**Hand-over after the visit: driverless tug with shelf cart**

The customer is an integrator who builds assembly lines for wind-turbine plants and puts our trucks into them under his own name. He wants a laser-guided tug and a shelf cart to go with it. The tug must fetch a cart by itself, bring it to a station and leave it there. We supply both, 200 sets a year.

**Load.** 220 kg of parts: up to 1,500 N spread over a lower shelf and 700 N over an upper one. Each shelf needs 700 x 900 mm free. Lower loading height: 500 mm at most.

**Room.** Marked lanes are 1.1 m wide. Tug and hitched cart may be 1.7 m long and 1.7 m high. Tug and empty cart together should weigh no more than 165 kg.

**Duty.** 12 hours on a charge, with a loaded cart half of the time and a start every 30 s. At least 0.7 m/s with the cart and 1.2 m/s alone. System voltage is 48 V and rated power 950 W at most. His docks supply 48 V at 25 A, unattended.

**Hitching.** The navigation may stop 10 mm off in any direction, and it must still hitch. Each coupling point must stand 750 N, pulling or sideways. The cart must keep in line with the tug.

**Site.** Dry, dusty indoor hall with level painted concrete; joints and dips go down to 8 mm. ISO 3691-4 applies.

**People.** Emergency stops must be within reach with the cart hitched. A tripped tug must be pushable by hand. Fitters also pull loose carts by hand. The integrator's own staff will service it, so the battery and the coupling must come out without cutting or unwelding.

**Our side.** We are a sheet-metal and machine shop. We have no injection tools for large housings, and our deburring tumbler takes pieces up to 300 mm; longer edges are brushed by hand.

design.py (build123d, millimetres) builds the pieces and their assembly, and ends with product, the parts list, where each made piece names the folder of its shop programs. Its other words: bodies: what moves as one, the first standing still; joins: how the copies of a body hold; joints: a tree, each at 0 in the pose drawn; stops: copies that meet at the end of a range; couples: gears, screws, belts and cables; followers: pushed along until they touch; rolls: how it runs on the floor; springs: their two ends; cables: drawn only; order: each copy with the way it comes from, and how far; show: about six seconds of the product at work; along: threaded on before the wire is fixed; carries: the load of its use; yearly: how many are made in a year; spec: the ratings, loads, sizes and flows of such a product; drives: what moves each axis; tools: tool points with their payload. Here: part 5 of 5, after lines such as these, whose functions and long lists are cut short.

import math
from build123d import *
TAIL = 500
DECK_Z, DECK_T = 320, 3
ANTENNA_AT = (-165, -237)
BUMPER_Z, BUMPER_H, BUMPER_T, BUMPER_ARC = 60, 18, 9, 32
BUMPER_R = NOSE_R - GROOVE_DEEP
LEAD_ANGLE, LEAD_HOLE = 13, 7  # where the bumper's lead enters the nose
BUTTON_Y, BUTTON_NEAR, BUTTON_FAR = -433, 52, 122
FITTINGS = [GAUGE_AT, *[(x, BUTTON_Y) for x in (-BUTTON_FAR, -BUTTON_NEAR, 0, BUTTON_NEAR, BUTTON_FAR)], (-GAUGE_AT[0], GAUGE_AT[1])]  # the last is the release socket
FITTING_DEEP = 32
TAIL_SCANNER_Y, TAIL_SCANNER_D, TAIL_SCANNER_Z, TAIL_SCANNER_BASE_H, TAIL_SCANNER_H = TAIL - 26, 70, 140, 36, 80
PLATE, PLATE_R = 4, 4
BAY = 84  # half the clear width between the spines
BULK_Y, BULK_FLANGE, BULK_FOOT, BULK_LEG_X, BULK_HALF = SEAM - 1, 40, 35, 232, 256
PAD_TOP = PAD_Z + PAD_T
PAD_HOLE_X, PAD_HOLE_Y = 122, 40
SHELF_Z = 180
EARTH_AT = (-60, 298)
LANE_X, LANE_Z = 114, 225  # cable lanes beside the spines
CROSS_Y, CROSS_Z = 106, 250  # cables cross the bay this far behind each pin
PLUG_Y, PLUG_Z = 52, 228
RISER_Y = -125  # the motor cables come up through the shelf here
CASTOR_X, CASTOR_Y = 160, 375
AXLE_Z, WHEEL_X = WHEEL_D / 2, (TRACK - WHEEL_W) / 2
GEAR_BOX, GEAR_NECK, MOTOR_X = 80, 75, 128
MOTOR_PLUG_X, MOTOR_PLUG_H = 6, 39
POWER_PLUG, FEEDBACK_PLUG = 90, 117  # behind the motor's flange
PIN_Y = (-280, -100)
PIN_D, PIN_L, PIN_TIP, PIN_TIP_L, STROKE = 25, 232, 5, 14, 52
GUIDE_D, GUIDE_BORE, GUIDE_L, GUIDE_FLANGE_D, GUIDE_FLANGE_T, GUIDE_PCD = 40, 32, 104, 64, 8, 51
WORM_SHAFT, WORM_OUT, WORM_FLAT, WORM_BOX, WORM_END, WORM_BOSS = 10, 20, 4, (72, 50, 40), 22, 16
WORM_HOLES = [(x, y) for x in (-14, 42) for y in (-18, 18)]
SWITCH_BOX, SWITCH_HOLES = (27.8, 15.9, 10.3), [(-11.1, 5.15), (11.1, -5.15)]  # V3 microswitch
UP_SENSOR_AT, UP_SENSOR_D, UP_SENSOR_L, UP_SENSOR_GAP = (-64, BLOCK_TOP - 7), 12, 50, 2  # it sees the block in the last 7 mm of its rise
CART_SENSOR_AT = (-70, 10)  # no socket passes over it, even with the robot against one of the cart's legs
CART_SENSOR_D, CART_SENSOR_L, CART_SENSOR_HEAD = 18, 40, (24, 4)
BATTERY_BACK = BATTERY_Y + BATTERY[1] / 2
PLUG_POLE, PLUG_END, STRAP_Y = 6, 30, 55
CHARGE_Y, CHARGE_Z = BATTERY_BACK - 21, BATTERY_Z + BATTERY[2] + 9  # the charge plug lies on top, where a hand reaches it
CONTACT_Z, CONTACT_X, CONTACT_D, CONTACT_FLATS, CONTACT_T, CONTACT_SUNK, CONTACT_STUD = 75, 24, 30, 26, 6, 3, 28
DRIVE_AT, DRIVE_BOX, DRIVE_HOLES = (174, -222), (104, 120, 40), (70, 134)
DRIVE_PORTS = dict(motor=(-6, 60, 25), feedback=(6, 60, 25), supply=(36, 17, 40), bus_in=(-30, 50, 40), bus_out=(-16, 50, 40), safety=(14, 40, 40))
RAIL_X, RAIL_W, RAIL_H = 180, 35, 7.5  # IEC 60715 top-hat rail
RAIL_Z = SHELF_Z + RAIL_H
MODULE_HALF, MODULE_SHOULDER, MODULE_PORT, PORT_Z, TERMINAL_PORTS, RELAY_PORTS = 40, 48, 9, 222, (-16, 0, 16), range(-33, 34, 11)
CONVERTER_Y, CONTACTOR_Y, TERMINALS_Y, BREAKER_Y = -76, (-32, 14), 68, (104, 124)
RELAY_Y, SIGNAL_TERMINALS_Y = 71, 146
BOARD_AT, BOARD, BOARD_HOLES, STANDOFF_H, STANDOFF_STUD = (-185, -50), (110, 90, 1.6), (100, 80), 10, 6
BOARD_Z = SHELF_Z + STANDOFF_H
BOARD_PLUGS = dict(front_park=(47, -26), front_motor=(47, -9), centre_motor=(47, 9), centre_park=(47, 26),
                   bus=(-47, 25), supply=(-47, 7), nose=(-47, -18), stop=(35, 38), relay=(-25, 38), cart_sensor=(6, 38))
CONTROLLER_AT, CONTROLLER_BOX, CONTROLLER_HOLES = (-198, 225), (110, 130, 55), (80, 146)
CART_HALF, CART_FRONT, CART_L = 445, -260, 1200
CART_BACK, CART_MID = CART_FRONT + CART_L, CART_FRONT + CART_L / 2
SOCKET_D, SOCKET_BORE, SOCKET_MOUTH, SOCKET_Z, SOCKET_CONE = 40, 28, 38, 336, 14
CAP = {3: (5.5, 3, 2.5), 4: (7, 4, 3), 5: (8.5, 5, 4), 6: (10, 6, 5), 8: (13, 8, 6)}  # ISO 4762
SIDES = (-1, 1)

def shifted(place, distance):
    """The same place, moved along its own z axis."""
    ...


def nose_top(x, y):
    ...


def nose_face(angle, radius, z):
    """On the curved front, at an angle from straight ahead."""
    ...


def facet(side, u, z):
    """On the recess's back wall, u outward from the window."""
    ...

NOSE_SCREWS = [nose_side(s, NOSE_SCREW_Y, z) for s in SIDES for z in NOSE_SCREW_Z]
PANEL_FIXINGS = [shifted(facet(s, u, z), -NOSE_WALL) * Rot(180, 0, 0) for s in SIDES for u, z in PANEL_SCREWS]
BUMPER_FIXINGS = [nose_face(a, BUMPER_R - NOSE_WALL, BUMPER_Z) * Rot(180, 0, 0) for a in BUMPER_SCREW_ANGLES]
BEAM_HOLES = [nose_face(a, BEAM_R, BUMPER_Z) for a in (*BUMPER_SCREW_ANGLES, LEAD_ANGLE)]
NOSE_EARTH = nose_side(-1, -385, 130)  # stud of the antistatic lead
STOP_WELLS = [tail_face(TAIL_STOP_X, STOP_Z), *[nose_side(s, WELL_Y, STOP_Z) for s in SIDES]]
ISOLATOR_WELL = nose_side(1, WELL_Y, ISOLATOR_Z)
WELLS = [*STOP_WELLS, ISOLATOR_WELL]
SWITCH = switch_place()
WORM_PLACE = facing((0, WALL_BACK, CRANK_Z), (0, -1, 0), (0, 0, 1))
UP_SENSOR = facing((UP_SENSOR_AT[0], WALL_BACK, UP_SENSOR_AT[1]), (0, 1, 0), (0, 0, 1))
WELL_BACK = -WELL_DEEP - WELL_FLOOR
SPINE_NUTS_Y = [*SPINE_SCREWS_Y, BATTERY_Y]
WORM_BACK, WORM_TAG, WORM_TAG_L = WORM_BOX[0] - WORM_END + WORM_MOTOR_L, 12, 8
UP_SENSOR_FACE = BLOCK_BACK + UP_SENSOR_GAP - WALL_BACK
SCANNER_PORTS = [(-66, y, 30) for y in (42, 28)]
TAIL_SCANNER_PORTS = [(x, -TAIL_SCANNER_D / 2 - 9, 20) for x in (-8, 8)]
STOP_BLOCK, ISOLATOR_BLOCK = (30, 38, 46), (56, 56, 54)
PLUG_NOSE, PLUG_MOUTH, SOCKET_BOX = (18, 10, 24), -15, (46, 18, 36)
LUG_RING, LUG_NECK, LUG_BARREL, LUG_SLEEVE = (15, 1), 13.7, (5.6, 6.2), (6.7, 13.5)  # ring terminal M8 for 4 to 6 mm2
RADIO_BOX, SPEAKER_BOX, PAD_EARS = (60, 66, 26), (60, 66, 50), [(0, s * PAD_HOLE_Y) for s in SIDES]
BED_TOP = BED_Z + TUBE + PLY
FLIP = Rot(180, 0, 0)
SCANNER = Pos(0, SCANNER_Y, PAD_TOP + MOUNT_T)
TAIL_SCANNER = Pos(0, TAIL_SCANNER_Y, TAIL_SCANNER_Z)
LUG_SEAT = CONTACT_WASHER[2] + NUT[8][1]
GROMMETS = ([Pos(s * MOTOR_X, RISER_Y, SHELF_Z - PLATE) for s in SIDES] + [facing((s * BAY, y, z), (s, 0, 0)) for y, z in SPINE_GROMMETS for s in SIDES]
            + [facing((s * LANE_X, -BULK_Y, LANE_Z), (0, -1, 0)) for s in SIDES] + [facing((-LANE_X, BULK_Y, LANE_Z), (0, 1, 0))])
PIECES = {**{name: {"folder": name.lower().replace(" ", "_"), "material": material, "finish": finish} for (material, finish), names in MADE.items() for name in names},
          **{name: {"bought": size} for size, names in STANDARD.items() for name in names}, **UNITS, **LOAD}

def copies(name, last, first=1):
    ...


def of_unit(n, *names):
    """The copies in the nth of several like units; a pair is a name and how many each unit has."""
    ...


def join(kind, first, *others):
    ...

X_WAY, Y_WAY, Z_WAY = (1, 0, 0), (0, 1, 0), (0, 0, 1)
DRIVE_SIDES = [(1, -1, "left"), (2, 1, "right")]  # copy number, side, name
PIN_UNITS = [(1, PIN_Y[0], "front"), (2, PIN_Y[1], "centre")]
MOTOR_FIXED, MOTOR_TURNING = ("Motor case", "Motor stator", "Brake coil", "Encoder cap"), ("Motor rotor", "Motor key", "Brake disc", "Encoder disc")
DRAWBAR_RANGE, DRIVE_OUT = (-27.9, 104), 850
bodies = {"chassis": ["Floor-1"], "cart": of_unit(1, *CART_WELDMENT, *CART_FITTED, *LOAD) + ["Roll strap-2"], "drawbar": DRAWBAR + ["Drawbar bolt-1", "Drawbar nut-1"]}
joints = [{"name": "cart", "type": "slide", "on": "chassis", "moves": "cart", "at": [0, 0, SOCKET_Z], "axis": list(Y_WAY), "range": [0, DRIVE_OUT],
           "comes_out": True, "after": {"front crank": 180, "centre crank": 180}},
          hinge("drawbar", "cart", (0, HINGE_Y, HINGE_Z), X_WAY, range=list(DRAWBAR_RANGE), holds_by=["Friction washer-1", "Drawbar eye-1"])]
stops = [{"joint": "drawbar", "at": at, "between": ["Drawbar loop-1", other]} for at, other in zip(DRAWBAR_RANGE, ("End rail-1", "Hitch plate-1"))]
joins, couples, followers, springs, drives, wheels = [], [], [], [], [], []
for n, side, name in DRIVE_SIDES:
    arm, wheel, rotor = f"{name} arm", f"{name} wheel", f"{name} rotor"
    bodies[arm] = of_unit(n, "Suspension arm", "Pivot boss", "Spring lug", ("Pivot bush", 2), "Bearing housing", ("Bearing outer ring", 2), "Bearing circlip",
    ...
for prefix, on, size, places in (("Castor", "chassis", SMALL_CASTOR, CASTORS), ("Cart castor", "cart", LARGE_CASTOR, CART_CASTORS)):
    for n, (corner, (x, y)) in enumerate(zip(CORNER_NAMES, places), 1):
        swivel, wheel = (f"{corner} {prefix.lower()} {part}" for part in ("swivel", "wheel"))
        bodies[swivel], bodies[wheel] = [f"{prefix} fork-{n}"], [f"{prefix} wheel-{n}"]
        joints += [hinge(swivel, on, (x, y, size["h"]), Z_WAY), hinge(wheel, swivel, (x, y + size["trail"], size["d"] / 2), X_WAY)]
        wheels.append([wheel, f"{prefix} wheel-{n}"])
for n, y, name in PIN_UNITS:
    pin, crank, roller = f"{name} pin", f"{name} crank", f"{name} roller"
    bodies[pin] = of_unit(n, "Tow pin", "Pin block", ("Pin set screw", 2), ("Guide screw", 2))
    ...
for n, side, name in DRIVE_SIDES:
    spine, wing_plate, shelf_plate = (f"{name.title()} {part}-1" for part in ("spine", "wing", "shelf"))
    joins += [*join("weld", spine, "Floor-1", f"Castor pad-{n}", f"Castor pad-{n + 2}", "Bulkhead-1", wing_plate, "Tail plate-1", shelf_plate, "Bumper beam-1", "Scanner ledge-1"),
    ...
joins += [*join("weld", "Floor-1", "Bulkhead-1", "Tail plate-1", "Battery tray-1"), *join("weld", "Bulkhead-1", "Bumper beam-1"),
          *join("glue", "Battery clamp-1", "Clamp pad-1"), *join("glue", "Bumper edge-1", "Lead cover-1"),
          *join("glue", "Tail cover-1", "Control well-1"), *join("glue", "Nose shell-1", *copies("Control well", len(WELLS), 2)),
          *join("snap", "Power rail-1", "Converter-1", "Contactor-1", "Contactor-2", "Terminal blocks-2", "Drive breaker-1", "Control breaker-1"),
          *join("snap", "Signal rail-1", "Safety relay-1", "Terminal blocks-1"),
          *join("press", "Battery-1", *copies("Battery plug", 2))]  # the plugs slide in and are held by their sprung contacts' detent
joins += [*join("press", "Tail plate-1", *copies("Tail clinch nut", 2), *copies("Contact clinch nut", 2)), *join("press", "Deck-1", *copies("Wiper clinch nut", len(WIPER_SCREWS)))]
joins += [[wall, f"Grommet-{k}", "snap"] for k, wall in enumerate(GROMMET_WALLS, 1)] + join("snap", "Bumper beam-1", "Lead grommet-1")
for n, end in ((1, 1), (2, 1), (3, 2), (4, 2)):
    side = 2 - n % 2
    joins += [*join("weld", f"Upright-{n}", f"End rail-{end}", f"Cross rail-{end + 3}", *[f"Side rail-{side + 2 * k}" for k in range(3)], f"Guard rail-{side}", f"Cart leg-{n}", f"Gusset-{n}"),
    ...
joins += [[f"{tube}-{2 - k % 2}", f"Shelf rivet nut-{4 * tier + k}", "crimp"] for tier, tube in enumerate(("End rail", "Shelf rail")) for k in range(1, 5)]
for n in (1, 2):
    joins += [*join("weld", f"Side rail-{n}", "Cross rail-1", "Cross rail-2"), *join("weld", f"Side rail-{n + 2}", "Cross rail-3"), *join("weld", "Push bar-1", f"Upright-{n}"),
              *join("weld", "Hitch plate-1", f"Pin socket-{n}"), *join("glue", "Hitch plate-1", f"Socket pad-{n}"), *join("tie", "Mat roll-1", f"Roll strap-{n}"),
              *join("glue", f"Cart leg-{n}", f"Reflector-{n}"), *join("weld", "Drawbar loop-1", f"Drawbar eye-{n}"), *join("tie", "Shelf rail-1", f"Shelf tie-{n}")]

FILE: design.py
joins += [*join("weld", "Hitch plate-1", "End rail-1", "Cross rail-1", "Drawbar knuckle-1"), *join("weld", "Cross rail-1", "Hitch flag-1"), *join("weld", "Drawbar loop-1", "Drawbar web-1"),
          *join("rests", "Shelf board-1", "Parts tray-1", "Hose coil-1"), *join("rests", "Mat roll-1", "Parts tray-1", "Hose coil-1"), *join("magnet", "Shelf rail-1", "Job notice-1")]


def X(to):
    return 0, to


def Y(to):
    return 1, to


def Z(to):
    return 2, to


def reach(point, order):
    """The moves to a point, axis by axis in that order."""
    return [("xyz".index(axis), tuple(point)["xyz".index(axis)]) for axis in order]


def cable(d, colour, start, *moves, first_on="chassis"):
    """A cable laid square from its start, move by move, with bends of up to four diameters' radius."""
    points = [Vector(start)]
    for axis, to in moves:
        point = Vector(*[to if k == axis else c for k, c in enumerate(points[-1])])
        if (point - points[-1]).length > 1e-6:
            points.append(point)
    runs = [b - a for a, b in zip(points, points[1:])]
    room = [run.length * (0.98 if k in (0, len(runs) - 1) else 0.49) for k, run in enumerate(runs)]
    ways = [run.normalized() for run in runs]
    through = [(points[0], ways[0])]
    for k, corner in enumerate(points[1:-1]):
        r = min(4 * d, room[k], room[k + 1])
        through += [(corner - ways[k] * r, ways[k]), (corner + ways[k + 1] * r, ways[k + 1])]
    through.append((points[-1], ways[-1]))
    return {"d": d, "finish": f"{colour} rubber",
            "through": [[first_on if k == 0 else "chassis", [round(c, 2) for c in point], [round(c) for c in way]] for k, (point, way) in enumerate(through)]}


def port(side, y, end):
    """Where a wire enters the inner (-1) or outer (1) end of a rail module."""
    return side * (RAIL_X + end * MODULE_HALF), y, PORT_Z


def top_port(side, y, end):
    return side * (RAIL_X + end * (MODULE_HALF - 10)), y, RAIL_Z + MODULE_SHOULDER


def board_plug(name):
    return BOARD_AT[0] + BOARD_PLUGS[name][0], BOARD_AT[1] + BOARD_PLUGS[name][1], BOARD_Z + BOARD[2]


def drive_port(side, name):
    return Vector(side * DRIVE_AT[0], DRIVE_AT[1], SHELF_Z) + DRIVE_PORTS[name]


def controller_port(dy, z):
    return CONTROLLER_AT[0] + CONTROLLER_BOX[0] / 2, BULK_Y + PLATE + dy, z


def under_fitting(k, dx=0, dy=0):
    return shifted(nose_top(FITTINGS[k][0] + dx, FITTINGS[k][1] + dy), -FITTING_DEEP).position


def behind_well(well, block, dy):
    """On the back of a stop's or the isolator's contacts."""
    return shifted(Pos(0, dy) * well, WELL_BACK - block[2]).position


INNER, OUTER = -1, 1
OVER, HIGH = 258, 290  # heights at which cables cross above the switchgear
FAR_LANE = RAIL_X + MODULE_HALF + 18
SENSOR_LANE, SWITCH_LANE, PAIR = LANE_X + 8, LANE_X + 18, 2.5  # the hitch's signals; pitch of a switch's two wires
HITCH_LEVELS, PARK_LEVEL = (CROSS_Z - 11, CROSS_Z - 6), CROSS_Z - 6
FRONT_CROSS, REAR_CROSS = (y + CROSS_Y for y in PIN_Y)
NOSE_CROSS, TAIL_CROSS, SPEAKER_CROSS = -BULK_Y - 20, TAIL - 100, BATTERY_BACK + 15
(FEED, CONTROL_FEED), COIL_K1, COIL_K2 = BREAKER_Y, CONTACTOR_Y[0] + MODULE_PORT, CONTACTOR_Y[1] + MODULE_PORT
MINUS, RETURN, SWITCHED = (TERMINALS_Y + dy for dy in TERMINAL_PORTS)
RELAY_A, RELAY_B, RELAY_C, RELAY_D, RELAY_E, RELAY_F, RELAY_G = (RELAY_Y + dy for dy in RELAY_PORTS)
SIGNAL_A, SIGNAL_B, SIGNAL_C = (SIGNAL_TERMINALS_Y + dy for dy in TERMINAL_PORTS)
SCANNER_PLUGS, TAIL_SCANNER_PLUGS = ([(place * Pos(at)).position for at in ports] for place, ports in ((SCANNER, SCANNER_PORTS), (TAIL_SCANNER, TAIL_SCANNER_PORTS)))
RADIO_PORT = (-PAD_HOLE_X - RADIO_BOX[0] / 2, CASTOR_Y, PAD_TOP + RADIO_BOX[2] / 2)
SWITCH_TABS = ((-9, -SWITCH_BOX[1] / 2 - 8), (SWITCH_BOX[0] / 2 + 8, -1.5))  # common and normally open
BUMPER_LEAD = nose_face(LEAD_ANGLE, BUMPER_R, BUMPER_Z).position
TAIL_STOP, LEFT_STOP, RIGHT_STOP = STOP_WELLS

# Supply rails
#   48 V from the battery, behind its own 50 A fuse: plug and isolator (6 mm2), then two breakers.
#     25 A: both contactors (6 mm2) and the two servo drives (2 x 2.5 mm2 each). 10 A: the converter (1.5 mm2). The minus returns through the terminal blocks.
#   24 V, 10 A, from the converter: safety relay and contactor coils, the drives' logic and brakes, both scanners, controller with the radio, and interface board (2 x 1.5 mm2).
#     When the battery is flat, a portable 24 V pack feeds the same rail through the release socket, behind the socket's own fuse and diode.
#   5 V, 0.5 A, made on the interface board for its microcontroller and CAN transceiver.
#   48 V, 25 A, from the dock: the two contacts at the tail feed the battery's charge port (6 mm2); they are dead away from the dock.
# Loads and inputs
#   Wheel motors, 10 A rated and held to 14 A, and to 410 W at each drive's supply, with their brakes: each servo drive's motor and brake outputs, by the power cable. Encoders: the same drive, by the feedback cable.
#   Each drive's safety cable brings its 24 V, two torque-off channels and the brake's enable and release from the safety relay, and takes the wheel's speed back to it.
#   Pin motors, 1 A and 3.5 A stalled, run in turn: a MOSFET each on the interface board, behind its 4 A fuse and the relay's 6 A contact.
#   Limit switches, pin sensors, the selector's two release contacts and the pin button's second contact: the safety relay.
#   Park switches, cart sensor, start and pin button, the selector's hand contact, the lamps and the gauge: the board.
#     Three outputs of the relay tell the board of each pin that is down, and of the release.
#   Relay, board and drives: the controller's CAN bus, terminated in the controller and the right drive. Battery: its second CAN port.
#     Scanners and radio: its Ethernet. Loudspeaker: its audio output. There is no fan.
# Fields: the safety relay picks them by speed, direction and hitch, and feeds the scanners by the same cables
#   It reads each pin on two unlike channels: the limit switch closes when the pin is down, the pin sensor is made when it is up. Both must change at every full stroke.
#   Only with both switches closed and neither sensor made does it allow the narrow field, which passes between the cart's legs, and 1.4 m/s.
#   Any other state, a broken wire too, gives the field of the 890 wide train and a supervised 0.8 m/s.
# Stops, all through the safety relay on two channels
#   A scanner's field: the drives brake on a ramp (SS1), then torque goes off and the brakes close. It drives on by itself 2 s after the field is clear.
#   The three emergency stops, the nose's stop button, the bumper and overspeed: the same ramp for 1 s at most, then both contactors drop too and the pin motors' supply opens,
#     until the reset button is pressed. The ramp's energy goes into the battery or the drives' resistors; logic and encoders stay alive.
# Release, whatever has tripped and without the controller; the battery keeps a reserve for it when it is too low to drive
#   With both release contacts closed the relay keeps torque and contactors off and opens the brakes for pushing; above 0.3 m/s it closes them again.
#   While the pin button is held as well it closes the pin motors' supply, and the board runs each pin down to its limit switch.
# Red, black and the 2 mm leads of the 48 V rail and the pin units are single wires. All others have several cores and carry their own return;
# each is drawn to the terminal of its first core, without its keyed plug and its ties
CABLES = [
    # 48 V
    cable(5, "red", (PLUG_END, PLUG_Y, PLUG_Z - PLUG_POLE), X(LANE_X - 7), *reach(behind_well(ISOLATOR_WELL, ISOLATOR_BLOCK, -12), "yzx")),
    cable(5, "red", behind_well(ISOLATOR_WELL, ISOLATOR_BLOCK, 12), X(LANE_X + 3), *reach(port(1, FEED, INNER), "zyx")),
    cable(5, "black", (PLUG_END, PLUG_Y, PLUG_Z + PLUG_POLE), X(LANE_X), Z(OVER + 8), *reach(top_port(1, MINUS, INNER), "xz")),
    cable(5, "red", port(1, FEED, OUTER), X(FAR_LANE + 18), *reach(port(1, CONTACTOR_Y[0] - MODULE_PORT, OUTER), "yx")),
    cable(5, "red", port(1, CONTACTOR_Y[0] - MODULE_PORT, INNER), X(LANE_X + 10), *reach(port(1, CONTACTOR_Y[1] - MODULE_PORT, INNER), "yx")),
    cable(5, "red", port(1, CONTACTOR_Y[1] - MODULE_PORT, OUTER), X(FAR_LANE + 2), *reach(port(1, SWITCHED, OUTER), "yx")),
    cable(3, "red", top_port(1, FEED, INNER), Z(CROSS_Z), *reach(top_port(1, CONTROL_FEED, INNER), "yz")),
    cable(3, "red", top_port(1, CONTROL_FEED, OUTER), Z(OVER), X(FAR_LANE), *reach(port(1, CONVERTER_Y - MODULE_PORT, OUTER), "yzx")),
    cable(3, "black", top_port(1, RETURN, OUTER), Z(OVER + 4), *reach(top_port(1, CONVERTER_Y + MODULE_PORT, OUTER), "yz")),
    cable(7, "orange", top_port(1, SWITCHED, OUTER), Z(HIGH), *reach(drive_port(1, "supply"), "yz")),
    cable(7, "orange", top_port(1, SWITCHED, INNER), Z(HIGH + 14), Y(REAR_CROSS - 2), Z(OVER + 2), *reach(drive_port(-1, "supply"), "x"), Z(HIGH + 14), *reach(drive_port(-1, "supply"), "yz")),
    *[cable(5, colour, (PLUG_END, CHARGE_Y - s * PLUG_POLE, CHARGE_Z), X(62 + 7 * s), Y(BATTERY_BACK + 30 + 7 * s), Z(TAIL_SCANNER_Z - 16), X(s * CONTACT_X),
            Y(TAIL - LUG_SEAT - LUG_BARREL[0] / 2), Z(CONTACT_Z + LUG_NECK + 4)) for s, colour in zip(SIDES, ("black", "red"))],
    # 24 V
    cable(5, "blue", port(1, CONVERTER_Y + MODULE_PORT, INNER), X(LANE_X + 10), Z(OVER - 1), Y(FRONT_CROSS + 8), X(-165), Z(HIGH + 2), Y(SIGNAL_B), *reach(top_port(-1, SIGNAL_B, OUTER), "xz")),
    cable(4, "blue", top_port(-1, SIGNAL_A, OUTER), Z(OVER - 3), *reach(top_port(-1, RELAY_G, OUTER), "yz")),
    cable(4, "blue", under_fitting(6), Z(CROSS_Z - 3), Y(CONVERTER_Y - 34), *reach(top_port(1, CONVERTER_Y - MODULE_PORT, INNER), "xyz")),  # from the release socket
    cable(4, "blue", top_port(-1, RELAY_A, INNER), Z(CROSS_Z), Y(REAR_CROSS + 8), *reach(top_port(1, COIL_K1, INNER), "xyz")),
    cable(3, "blue", top_port(1, COIL_K1, OUTER), Z(CROSS_Z), *reach(top_port(1, COIL_K2, OUTER), "yz")),
    cable(4, "blue", port(-1, SIGNAL_B, OUTER), X(-FAR_LANE - 20), *reach(board_plug("supply"), "yxz")),
    cable(4, "blue", controller_port(26, PORT_Z), X(-LANE_X - 8), *reach(port(-1, SIGNAL_C, INNER), "yx")),
    # Stop circuit; in the nose every cable stays above, below or behind the scanner's beam
    cable(4, "yellow", SCANNER_PLUGS[1], X(-LANE_X), *reach(port(-1, RELAY_A, INNER), "zyx")),
    cable(4, "yellow", TAIL_SCANNER_PLUGS[0], Y(TAIL_CROSS + 8), Z(197), X(-LANE_X), Y(BULK_Y + 22), *reach(port(-1, RELAY_G, INNER), "zyx")),
    cable(3, "yellow", behind_well(TAIL_STOP, STOP_BLOCK, 0), Y(TAIL_CROSS), X(-LANE_X - 6), Z(LANE_Z - 10), Y(SIGNAL_C + 40), X(-FAR_LANE - 6), Z(CROSS_Z),
          *reach(port(-1, RELAY_G, OUTER), "yzx")),
    cable(3, "yellow", behind_well(RIGHT_STOP, STOP_BLOCK, 8), X(160), Y(NOSE_CROSS + 6), X(-140), *reach(behind_well(LEFT_STOP, STOP_BLOCK, 8), "yx")),
    cable(3, "yellow", behind_well(LEFT_STOP, STOP_BLOCK, -8), X(1 - LANE_X), Z(LANE_Z + 4), Y(RELAY_B), Z(OVER + 2), *reach(top_port(-1, RELAY_B, INNER), "xz")),
    cable(3, "yellow", under_fitting(5, 4), Z(OVER), X(BAY), Y(NOSE_CROSS), Z(LANE_Z - 10), X(8 - LANE_X), Y(REAR_CROSS + 6),
          *reach(top_port(-1, RELAY_A, OUTER), "x"), Z(CROSS_Z), *reach(top_port(-1, RELAY_A, OUTER), "yz")),
    cable(3, "yellow", BUMPER_LEAD, Y(BUMPER_LEAD.Y + 24), Z(135), Y(NOSE_CROSS - 4), Z(LANE_Z - 10), X(1 - LANE_X), Y(REAR_CROSS - 2),
          X(-FAR_LANE - 6), Z(CROSS_Z), *reach(port(-1, RELAY_C, OUTER), "yzx")),
    cable(3, "yellow", under_fitting(1), Z(OVER), Y(BUTTON_Y + 48), Z(LANE_Z - 3), Y(REAR_CROSS + 14), X(-FAR_LANE - 2), *reach(port(-1, RELAY_A, OUTER), "yx")),
    cable(3, "yellow", under_fitting(2), Z(HIGH - 14), Y(NOSE_CROSS - 8), Z(LANE_Z - 10), X(-LANE_X - 6), Y(BOARD_AT[1] - 64),
          X(-FAR_LANE - 12), Z(CROSS_Z), *reach(port(-1, RELAY_E, OUTER), "yzx")),  # the selector's release contacts
    cable(3, "yellow", under_fitting(4, dy=-5), Z(HIGH - 14), *reach(under_fitting(2, dy=-5), "xz")),  # the pin button's second contact goes on with them
    cable(4, "yellow", board_plug("stop"), Z(OVER + 10), *reach(top_port(-1, RELAY_C, INNER), "yz")),
    cable(4, "yellow", top_port(-1, RELAY_C, OUTER), Z(OVER + 12), *reach(drive_port(-1, "safety"), "yxz")),
    cable(4, "yellow", top_port(-1, RELAY_E, OUTER), Z(HIGH - 8), Y(FRONT_CROSS - 8), X(-LANE_X - 10), Z(OVER - 1), *reach(drive_port(1, "safety"), "xz")),
    # Signals
    cable(4, "violet", controller_port(26, PORT_Z + 10), X(-LANE_X - 6), Y(RELAY_G), Z(OVER + 2), *reach(top_port(-1, RELAY_G, INNER), "xz")),
    cable(4, "violet", top_port(-1, RELAY_F, INNER), Z(HIGH - 6), *reach(board_plug("bus"), "xyz")),
    cable(4, "violet", Vector(board_plug("bus")) - (0, 4), Z(OVER - 18), *reach(drive_port(-1, "bus_in"), "xyz")),
    cable(4, "violet", drive_port(-1, "bus_out"), Z(OVER - 1), *reach(drive_port(1, "bus_in"), "xz")),
    cable(4, "violet", (PLUG_MOUTH - SOCKET_BOX[0], PLUG_Y, PLUG_Z), X(1 - LANE_X), *reach(controller_port(41, PLUG_Z), "yx")),
    cable(5, "green", controller_port(41, PORT_Z), X(8 - LANE_X), *reach(SCANNER_PLUGS[0], "yzx")),
    cable(5, "green", TAIL_SCANNER_PLUGS[1], Y(TAIL_CROSS), Z(192), X(-LANE_X - 8), *reach(controller_port(26, 192), "yx")),
    cable(5, "green", (CONTROLLER_AT[0], CASTOR_Y - 18, CONTROLLER_AT[1] - CONTROLLER_BOX[1] / 2), *reach(RADIO_PORT, "zx")),
    cable(3, "black", Vector(RADIO_PORT) + (0, 15), X(-175), Z(LANE_Z + 10), X(8 - LANE_X), *reach((*ANTENNA_AT, DECK_Z - 14), "yxz")),
    cable(3, "black", (PAD_HOLE_X + 13, SPEAKER_CROSS, PAD_TOP + SPEAKER_BOX[2]), Z(180), X(-LANE_X), *reach(controller_port(46, 180), "yx")),
    cable(5, "grey", under_fitting(0, -4), Z(LANE_Z + 5), Y(NOSE_CROSS - 15), X(-LANE_X - 6), Y(BOARD_AT[1] - 58), *reach(board_plug("nose"), "xyz")),
    *[cable(3, "grey", under_fitting(k + 1, -4), Z(HIGH - 14), *reach(under_fitting(k, 4), "yxz" if k == 0 else "xz")) for k in range(len(FITTINGS) - 2)],
    cable(3, "grey", (*CART_SENSOR_AT, DECK_Z - CART_SENSOR_L), Z(CROSS_Z + 4), *reach(board_plug("cart_sensor"), "xyz")),
    cable(3, "grey", top_port(-1, RELAY_B, OUTER), Z(OVER + 2), *reach(board_plug("relay"), "yz")),
    cable(3, "green", shifted(NOSE_EARTH, -8).position, X(-160), Y(NOSE_CROSS - 5), *reach((EARTH_AT[0], -BULK_Y - PLATE - CAP[4][1], EARTH_AT[1]), "zxy"))]  # antistatic lead
for n, side, name in DRIVE_SIDES:
    for s, d, colour, socket, back in ((-1, 7, "orange", "motor", POWER_PLUG), (1, 6, "green", "feedback", FEEDBACK_PLUG)):
        plug = (side * MOTOR_X + s * MOTOR_PLUG_X, 13 - GEAR_NECK - back, AXLE_Z + MOTOR_PLUG_H + 2)
        CABLES.append(cable(d, colour, plug, Y(RISER_Y + 5 * side * s), *reach(drive_port(side, socket), "zxy"), first_on=f"{name} arm"))
# The pin units' wires reach the board from ahead or from behind, and the relay from ahead; the one that ends first lies lowest.
for (n, y, name), onward, height, switch_port, sensor_port in zip(PIN_UNITS, (1, -1), HITCH_LEVELS, (RELAY_B, RELAY_D), (RELAY_E, RELAY_F)):
    unit, cross = Pos(0, y), y + CROSS_Y
    for s, colour in zip(SIDES, ("black", "red")):
        tag = (unit * WORM_PLACE * Pos(WORM_BACK + WORM_TAG_L, -s * WORM_TAG, -WORM_BOX[2] / 2)).position
        x, to_y, z = board_plug(f"{name}_motor")
        apart = 2 * s * onward
        CABLES.append(cable(2, colour, tag, Z(HIGH + 2 * s), X(-35 - 2 * s), Z(CROSS_Z + apart), Y(cross - 8), X(x), Y(to_y + 2 * s), Z(z)))
    common, closing = ((unit * SWITCH * Pos(*tab, SWITCH_BOX[2] / 2)).position for tab in SWITCH_TABS)
    x, to_y, z = board_plug(f"{name}_park")
    for s, tab, out in zip(SIDES, (common, closing), (Z(common.Z - 15), X(closing.X - 8))):
        pole, park = s * PAIR / 2, (unit * WORM_PLACE * Pos(WORM_HOLES[-1][0], s * 4, -WORM_BOX[2])).position
        CABLES.append(cable(2, "grey", park, Y(cross - PAIR - pole), Z(PARK_LEVEL + onward * pole), X(x), Y(to_y + pole), Z(z)))
        CABLES.append(cable(2, "yellow", tab, out, Y(cross + PAIR - pole), Z(height + pole), X(-SWITCH_LANE), *reach(port(-1, switch_port + pole, INNER), "yzx")))
    tail = (unit * shifted(UP_SENSOR, UP_SENSOR_FACE + UP_SENSOR_L)).position
    CABLES.append(cable(3, "yellow", tail, Y(cross + 8), Z(height + PAIR / 2), X(-SENSOR_LANE), *reach(port(-1, sensor_port, INNER), "yzx")))


# ======== Order of assembly ========
def put(what, way, travel=60):
    return {"put": [what] if isinstance(what, str) else what, "from": list(way), "travel": travel}


def lead(what, *moves):
    return {"put": [what] if isinstance(what, str) else what, "path": [list(move) for move in moves]}


def first(what):
    return {"put": [what] if isinstance(what, str) else what}


def group(name, *steps):
    return {"group": name, "steps": list(steps)}


def each(names, places, travel=30):
    """Screws and fittings, each along the z axis of its place."""
    return [put(name, [round(c, 4) for c in Plane(place).z_dir], travel) for name, place in zip(names, places)]


ABOVE, BELOW, AHEAD, BEHIND = (0, 0, 1), (0, 0, -1), (0, -1, 0), (0, 1, 0)


def beside(side):
    return (side, 0, 0)


def frame_steps():
    steps = [first("Floor-1"), put("Battery tray-1", ABOVE)]
    for n, side, name in DRIVE_SIDES:
        steps += [group(f"{name} spine", first(f"{name.title()} spine-1"), put(of_unit(n, ("Spine clinch nut", len(SPINE_NUTS_Y))), BELOW, 10)), put(f"@{name} spine", beside(side)),
                  put([f"Castor pad-{n}", f"Castor pad-{n + 2}"], beside(side)), put(f"{name.title()} wing-1", beside(side), 200)]
    steps += [put("Bulkhead-1", ABOVE, 300), put("Bumper beam-1", AHEAD, 180), put("Scanner ledge-1", BEHIND, 80),
              group("tail plate", first("Tail plate-1"), put(copies("Tail clinch nut", 2), BELOW, 10), put(copies("Contact clinch nut", 2), AHEAD, 10)), put("@tail plate", BEHIND)]
    for n, side, name in DRIVE_SIDES:
        steps += [group(f"{name} shelf", first(f"{name.title()} shelf-1"), put(f"Pivot fork-{n}", BELOW)), put(f"@{name} shelf", beside(side), 200),
                  put([f"Deck post-{n}", f"Deck post-{n + 2}"], beside(side)), put(f"Fork stay-{n}", BELOW, 30)]
    return [group("frame", *steps), first("@frame"), *each([*copies("Grommet", len(GROMMETS)), "Lead grommet-1"], [*GROMMETS, BEAM_HOLES[-1]], 15)]


def castor_steps(prefix):
    return [*[put(of_unit(n, f"{prefix} plate", f"{prefix} fork", f"{prefix} wheel"), BELOW) for n in range(1, 5)], put(copies(f"{prefix} screw", 16), BELOW, 130)]


def drive_steps(n, side, name):
    out, inward = beside(side), beside(-side)
    inner, outer = (of_unit(2 * n - k, "Bearing inner ring", "Bearing outer ring") for k in (1, 0))
    bushes, clips, nuts, buffers = (of_unit(n, (part, 2)) for part in ("Pivot bush", "Pivot circlip", "Rod nut", "Travel buffer"))
    shims = of_unit(n, ("Pivot shim", 4))
    return [
        group(f"{name} axle", first(f"Drive axle-{n}"), put(inner, inward, 110), put(outer, out), put(f"Gearbox key-{n}", BEHIND, 15)),
        group(f"{name} housing", first(f"Bearing housing-{n}"), put(f"@{name} axle", inward, 90), put(f"Bearing circlip-{n}", inward, 100)),
        group(f"{name} gear motor", first(of_unit(n, "Gearbox case", "Gearbox output", "Gearbox input")), put(of_unit(n, *MOTOR_FIXED, *MOTOR_TURNING), AHEAD),
              put(of_unit(n, ("Motor screw", 4)), AHEAD, 20)),
        group(f"{name} tyre", first(f"Wheel hub-{n}"), put(f"Wheel tread-{n}", out)),  # the tread is moulded on, not pushed on
        group(f"{name} drive", first(f"Suspension arm-{n}"), put(f"Pivot boss-{n}", out), put(f"Spring lug-{n}", out), put(bushes[0], inward, 25), put(bushes[1], out, 25),
              put(f"@{name} housing", out, 100), put(f"@{name} gear motor", inward, 90), put(of_unit(n, ("Gearbox screw", 4)), out, 35), put(f"Wheel spacer-{n}", out, 35),
              put(f"Wheel key-{n}", BEHIND, 15), put(f"@{name} tyre", out), put(f"End washer-{n}", out, 10), put(f"Wheel screw-{n}", out, 25)),
        group(f"{name} rod", first(f"Spring rod-{n}"), put(nuts[0], ABOVE, 25), put(nuts[1], BELOW, 130), put(f"Spring cup-{n}", BELOW, 125), put(buffers[0], BELOW, 75)),
        put(f"@{name} rod", BELOW, 160), put(f"Rod top nut-{n}", ABOVE, 15), put(f"Wheel spring-{n}", BELOW, 120),
        put(f"@{name} drive", BELOW, 160), put(shims[::2], BELOW, 40), put(f"Pivot pin-{n}", out, 100),
        put(shims[1], inward, 15), put(clips[0], inward, 15), put(shims[3], out, 15), put(clips[1], out, 15),
        put(buffers[1], BELOW, 30), put(f"Rod washer-{n}", BELOW, 25), put(f"Rod lock nut-{n}", BELOW, 20)]


def pin_steps(n, y, name):
    upper, lower = of_unit(n, ("Guide bush", 2))
    return [
        group(f"{name} guide", first(f"Guide sleeve-{n}"), put(upper, ABOVE, 25), put(lower, BELOW, 25)),
        group(f"{name} crank", first(f"Pin crank-{n}"), put(f"Roller shim-{n}", AHEAD, 10),
              put(of_unit(n, "Roller inner ring", "Roller outer ring"), AHEAD, 15), put(f"Roller screw-{n}", AHEAD, 20)),
        group(f"{name} switch", first(f"Switch plate-{n}"), put(of_unit(n, "Limit switch", "Switch lever"), BEHIND), put(of_unit(n, ("Switch screw", 2)), BEHIND, 20)),
        group(f"{name} pin unit", first(f"Pin frame-{n}"), put(of_unit(n, ("Stop lug", 2)), AHEAD), put(f"Bearing plate-{n}", ABOVE), put(f"Spring seat-{n}", BELOW),
              *[put(of_unit(k, "Pin buffer stud", "Pin buffer"), BELOW, 30) for k in (2 * n - 1, 2 * n)],
              put(of_unit(n, "Pin gearbox", "Pin motor", "Pin motor tags", "Pin motor shaft"), BEHIND), put(of_unit(n, ("Pin motor screw", 4)), AHEAD, 15),
              put(f"@{name} guide", ABOVE, GUIDE_L), put(of_unit(n, ("Bush screw", 4)), ABOVE, 15),
              put(f"@{name} crank", AHEAD), put(f"Crank set screw-{n}", BELOW, 15), put(f"Pin block-{n}", AHEAD), put(of_unit(n, ("Guide screw", 2)), BEHIND, 45),
              put(f"Tow pin-{n}", ABOVE, 180), put(of_unit(n, ("Pin set screw", 2)), AHEAD, 15),
              put(f"Pin spring-{n}", AHEAD),  # squeezed in a clamp, and let go into its pockets
              put(f"@{name} switch", BEHIND), put(of_unit(n, ("Switch plate screw", 2)), BEHIND, 15), put(f"Pin sensor-{n}", BEHIND, 25), put(f"Pin sensor nut-{n}", BEHIND, 35)),
        put(f"@{name} pin unit", ABOVE, 270), put(of_unit(n, ("Pin unit screw", 4)), ABOVE, 20)]


def electric_steps():
    return [
        put(copies("Servo drive", 2), ABOVE, 150), put(copies("Drive screw", 8), ABOVE, 15), put(["Signal rail-1", "Power rail-1"], ABOVE, 150), put(copies("Rail screw", 4), ABOVE, 15),
        put(["Converter-1", *copies("Contactor", 2), "Drive breaker-1", "Control breaker-1", *copies("Terminal blocks", 2), "Safety relay-1"], ABOVE, 150),
        put(copies("Standoff", 4), ABOVE, 15), put("Interface board-1", ABOVE, 140), put(copies("Board screw", 4), ABOVE, 15),
        put(["Radio-1", "Speaker-1"], ABOVE, 40), put(copies("Pad screw", 4), ABOVE, 15), put("Controller-1", BEHIND), put(copies("Controller screw", 4), BEHIND, 15),
        group("scanner", first("Scanner plate-1"), put(["Scanner base-1", "Scanner hood-1"], ABOVE), put(copies("Scanner screw", 4), BELOW, 20), put(copies("Levelling screw", 2), ABOVE, 15)),
        put("@scanner", AHEAD, 130), put(copies("Scanner plate screw", 4), ABOVE, 20), put("Earth screw-1", AHEAD, 15),
        lead(["Tail scanner base-1", "Tail scanner hood-1"], (0, -70, 0), (0, 0, 200)), lead(copies("Tail scanner screw", 4), (0, 0, 100), (0, -40, 0), (0, 0, 100)),
        put("Battery-1", ABOVE, 300), put(copies("Battery plug", 2), beside(1), 25),
        group("battery clamp", first("Battery clamp-1"), put("Clamp pad-1", BELOW, 15)), put("@battery clamp", ABOVE), put(copies("Clamp screw", 2), ABOVE, 20)]


def well_steps(n, head, block):
    well = WELLS[n - 1]
    return each([f"Control well-{n}", head, block], [well, well, well * FLIP], 40)


def cover_steps():
    stop_steps = [well_steps(n, f"Emergency stop head-{n}", f"Emergency stop contacts-{n}") for n in (1, 2, 3)]
    fittings = ["Battery gauge-1", "Reset button-1", "Mode selector-1", "Start button-1", "Pin button-1", "Stop button-1", "Release socket-1"]
    seats = [nose_top(*at) for at in FITTINGS]
    return [
        group("nose", first("Nose shell-1"), *each(copies("Recess panel", 2), [facet(s, 0, 0) for s in SIDES]), *each(copies("Panel screw", len(PANEL_FIXINGS)), PANEL_FIXINGS, 10),
              put("Bumper edge-1", AHEAD), *each(copies("Bumper screw", len(BUMPER_FIXINGS)), BUMPER_FIXINGS, 12), put("Lead cover-1", AHEAD, 15),
              *each(fittings, seats, 40), *each(copies("Fitting nut", len(seats)), [seat * FLIP for seat in seats], 35),
              *each(["Antistatic screw-1", "Antistatic nut-1"], [NOSE_EARTH, NOSE_EARTH * FLIP], 12),
              *stop_steps[1], *stop_steps[2], *well_steps(4, "Isolator knob-1", "Isolator contacts-1")),
        put("@nose", AHEAD, 200), *each(copies("Nose screw", len(NOSE_SCREWS)), NOSE_SCREWS, 12),
        group("tail", first("Tail cover-1"), *stop_steps[0]),
        put("@tail", BEHIND, 200), put(copies("Tail screw", 4), BEHIND, 12),
        group("contacts", first("Contact block-1"), put(copies("Charging contact", 2), BEHIND, 35), put(copies("Contact washer", 2), AHEAD, 25), put(copies("Contact nut", 2), AHEAD, 25),
              *[put(of_unit(n, "Ring terminal", "Terminal sleeve"), AHEAD, 20) for n in (1, 2)], put(copies("Contact nut", 4, 3), AHEAD, 15)),
        put("@contacts", BEHIND, 40), put(copies("Contact block screw", 2), BEHIND, 20),
        *[step for n, side, _ in DRIVE_SIDES for step in (put(f"Side cover-{n}", beside(side)), put(of_unit(n, ("Cover screw", 9)), beside(side), 12))],
        group("deck", first("Deck-1"), put(copies("Wiper clinch nut", 6), BELOW, 10), put("Antenna-1", ABOVE, 20), put("Antenna nut-1", BELOW, 20),
              put("Cart sensor-1", ABOVE, 45), put("Cart sensor nut-1", BELOW, 45)),
        put("@deck", ABOVE, 80), put(copies("Deck screw", 6), ABOVE, 15), put(copies("Wiper ring", 2), ABOVE), put(copies("Wiper screw", 6), ABOVE, 15)]


def cart_steps():
    ends = []
    for end, way in ((1, AHEAD), (2, BEHIND)):
        left, right = 2 * end - 1, 2 * end
        ends += [group(f"leg {n}", first(f"Cart leg-{n}"), put(f"Cart foot-{n}", BELOW)) for n in (left, right)]
        ends += [group(f"cart end {end}", first(f"End rail-{end}"), put(f"Upright-{left}", beside(-1)), put(f"Upright-{right}", beside(1)), put(f"Cross rail-{end + 3}", ABOVE),
                       put([f"Gusset-{left}", f"Gusset-{right}"], way), put(f"@leg {left}", BELOW), put(f"@leg {right}", BELOW))]
    weldment = group(
        "cart frame", *ends, first("@cart end 1"), put(copies("Side rail", 6) + copies("Guard rail", 4), BEHIND, 100), put(copies("Cross rail", 3), ABOVE),
        put("@cart end 2", BEHIND, 100), put("Push bar-1", AHEAD),
        group("hitch", first("Hitch plate-1"), put(copies("Pin socket", 2), BELOW), put("Drawbar knuckle-1", ABOVE)), put("@hitch", BELOW), put("Hitch flag-1", BELOW))
    return [
        group("drawbar", first("Drawbar loop-1"), put(copies("Drawbar eye", 2), BELOW), put("Drawbar web-1", AHEAD)),
        group("roll", first("Mat roll-1"), {"put": copies("Roll strap", 2), "in_place": "tied"}),
        group("cart", weldment, first("@cart frame"), *castor_steps("Cart castor"), put(copies("Socket pad", 2), BELOW), put(copies("Tube plug", 4), ABOVE, 20),
              put("Shelf rail-1", AHEAD), put("Shelf rail-2", BEHIND), put(copies("Shelf rivet nut", 8), ABOVE, 20), *[step for end, way in ((1, AHEAD), (2, BEHIND)) for step in (
                  *[lead(plug, (0, 18 * way[1], 0), (0, 0, 40), (0, -150 * way[1], 0), (s * 100, 0, 0)) for s, plug in zip(SIDES, of_unit(end, ("Rail plug", 2)))],
                  put(of_unit(end, ("Corner rivet nut", 8)), way, 20), put(of_unit(end, ("Corner plate", 2)), way, 15), put(of_unit(end, ("Corner screw", 8)), way, 25))],
              lead("Shelf board-1", (0, 0, 100), (0, CART_L, 0)), lead("Shelf board-2", (0, 0, 10), (0, -CART_L, 0)),
              put(copies("Shelf washer", 8), ABOVE, 10), put(copies("Shelf screw", 8), ABOVE, 30), {"put": copies("Shelf tie", 2), "in_place": "tied"},
              put(copies("Board handle", 2), ABOVE), put(copies("Handle washer", 4), BELOW, 10), put(copies("Handle screw", 4), BELOW, 25),
              put(copies("Leg plate", 2), AHEAD, 15), put(copies("Leg plate screw", 12), AHEAD, 15),
              lead(copies("Leg plate nut", 12), (0, 15, 0), (0, 0, 40), (0, 120, 0)), put(copies("Reflector", 2), AHEAD, 15),
              put("@drawbar", AHEAD), put(copies("Friction washer", 2), AHEAD, 40), put("Drawbar bolt-1", beside(-1), 125), put("Drawbar nut-1", beside(1), 20),
              put("Parts tray-1", ABOVE, 40), put("@roll", ABOVE, 40), put("Hose coil-1", ABOVE, 40), put("Job notice-1", AHEAD, 15)),
        put("@cart", ABOVE, 400)]  # in use the robot drives under the cart with its pins down, and raises them


product = {
    "name": "Laser-guided under-cart tug with its shelf cart",
    "yearly": 200,
    "pieces": PIECES,
    "bodies": bodies,
    "joins": joins,
    "joints": joints,
    "stops": stops,
    "couples": couples,
    "followers": followers,
    "springs": springs,
    "drives": drives,
    "tools": [{"on": "Shelf board-1", "at": [0, CART_MID, BED_TOP], "payload_kg": 220}],
    "rolls": {"along": list(AHEAD), "wheels": wheels},
    "cables": CABLES,
    "order": [*frame_steps(), *castor_steps("Castor"), *[step for unit in DRIVE_SIDES for step in drive_steps(*unit)],
              *[step for unit in PIN_UNITS for step in pin_steps(*unit)], *electric_steps(), *cover_steps(), *cart_steps()],
    "show": [{"move": {"roll": 600}, "seconds": 2},
             {"move": {"front crank": 180, "centre crank": 180}, "seconds": 1.5},
             {"move": {"roll": 600 + DRIVE_OUT, "cart": DRIVE_OUT}, "seconds": 2},
             {"move": {"front crank": 360, "centre crank": 360}, "seconds": 1.5}],
    "carries": [{"on": ["Shelf board-1"], "newtons": 1500}, {"on": ["Shelf board-2"], "newtons": 700}],
    # Each pin is rated for all that the wheels can give, pulling or steering.
    "spec": {"grams": 165000, "volts": 48, "watts": 950, "run_hours": 12, "size": [2 * CART_HALF, None, None],
             "work": [{"drive": f"{name} crank", "by": "motor", "out": f"{name} pin", "travel": STROKE, "rated": 7000} for _, _, name in PIN_UNITS],
             "loads": [{"on": f"Tow pin-{n}", "newtons": 750, "way": list(way), "at": [0, y, SOCKET_Z + SOCKET_CONE + 7]} for (n, y, _), way in zip(PIN_UNITS, (X_WAY, BEHIND))]},
}
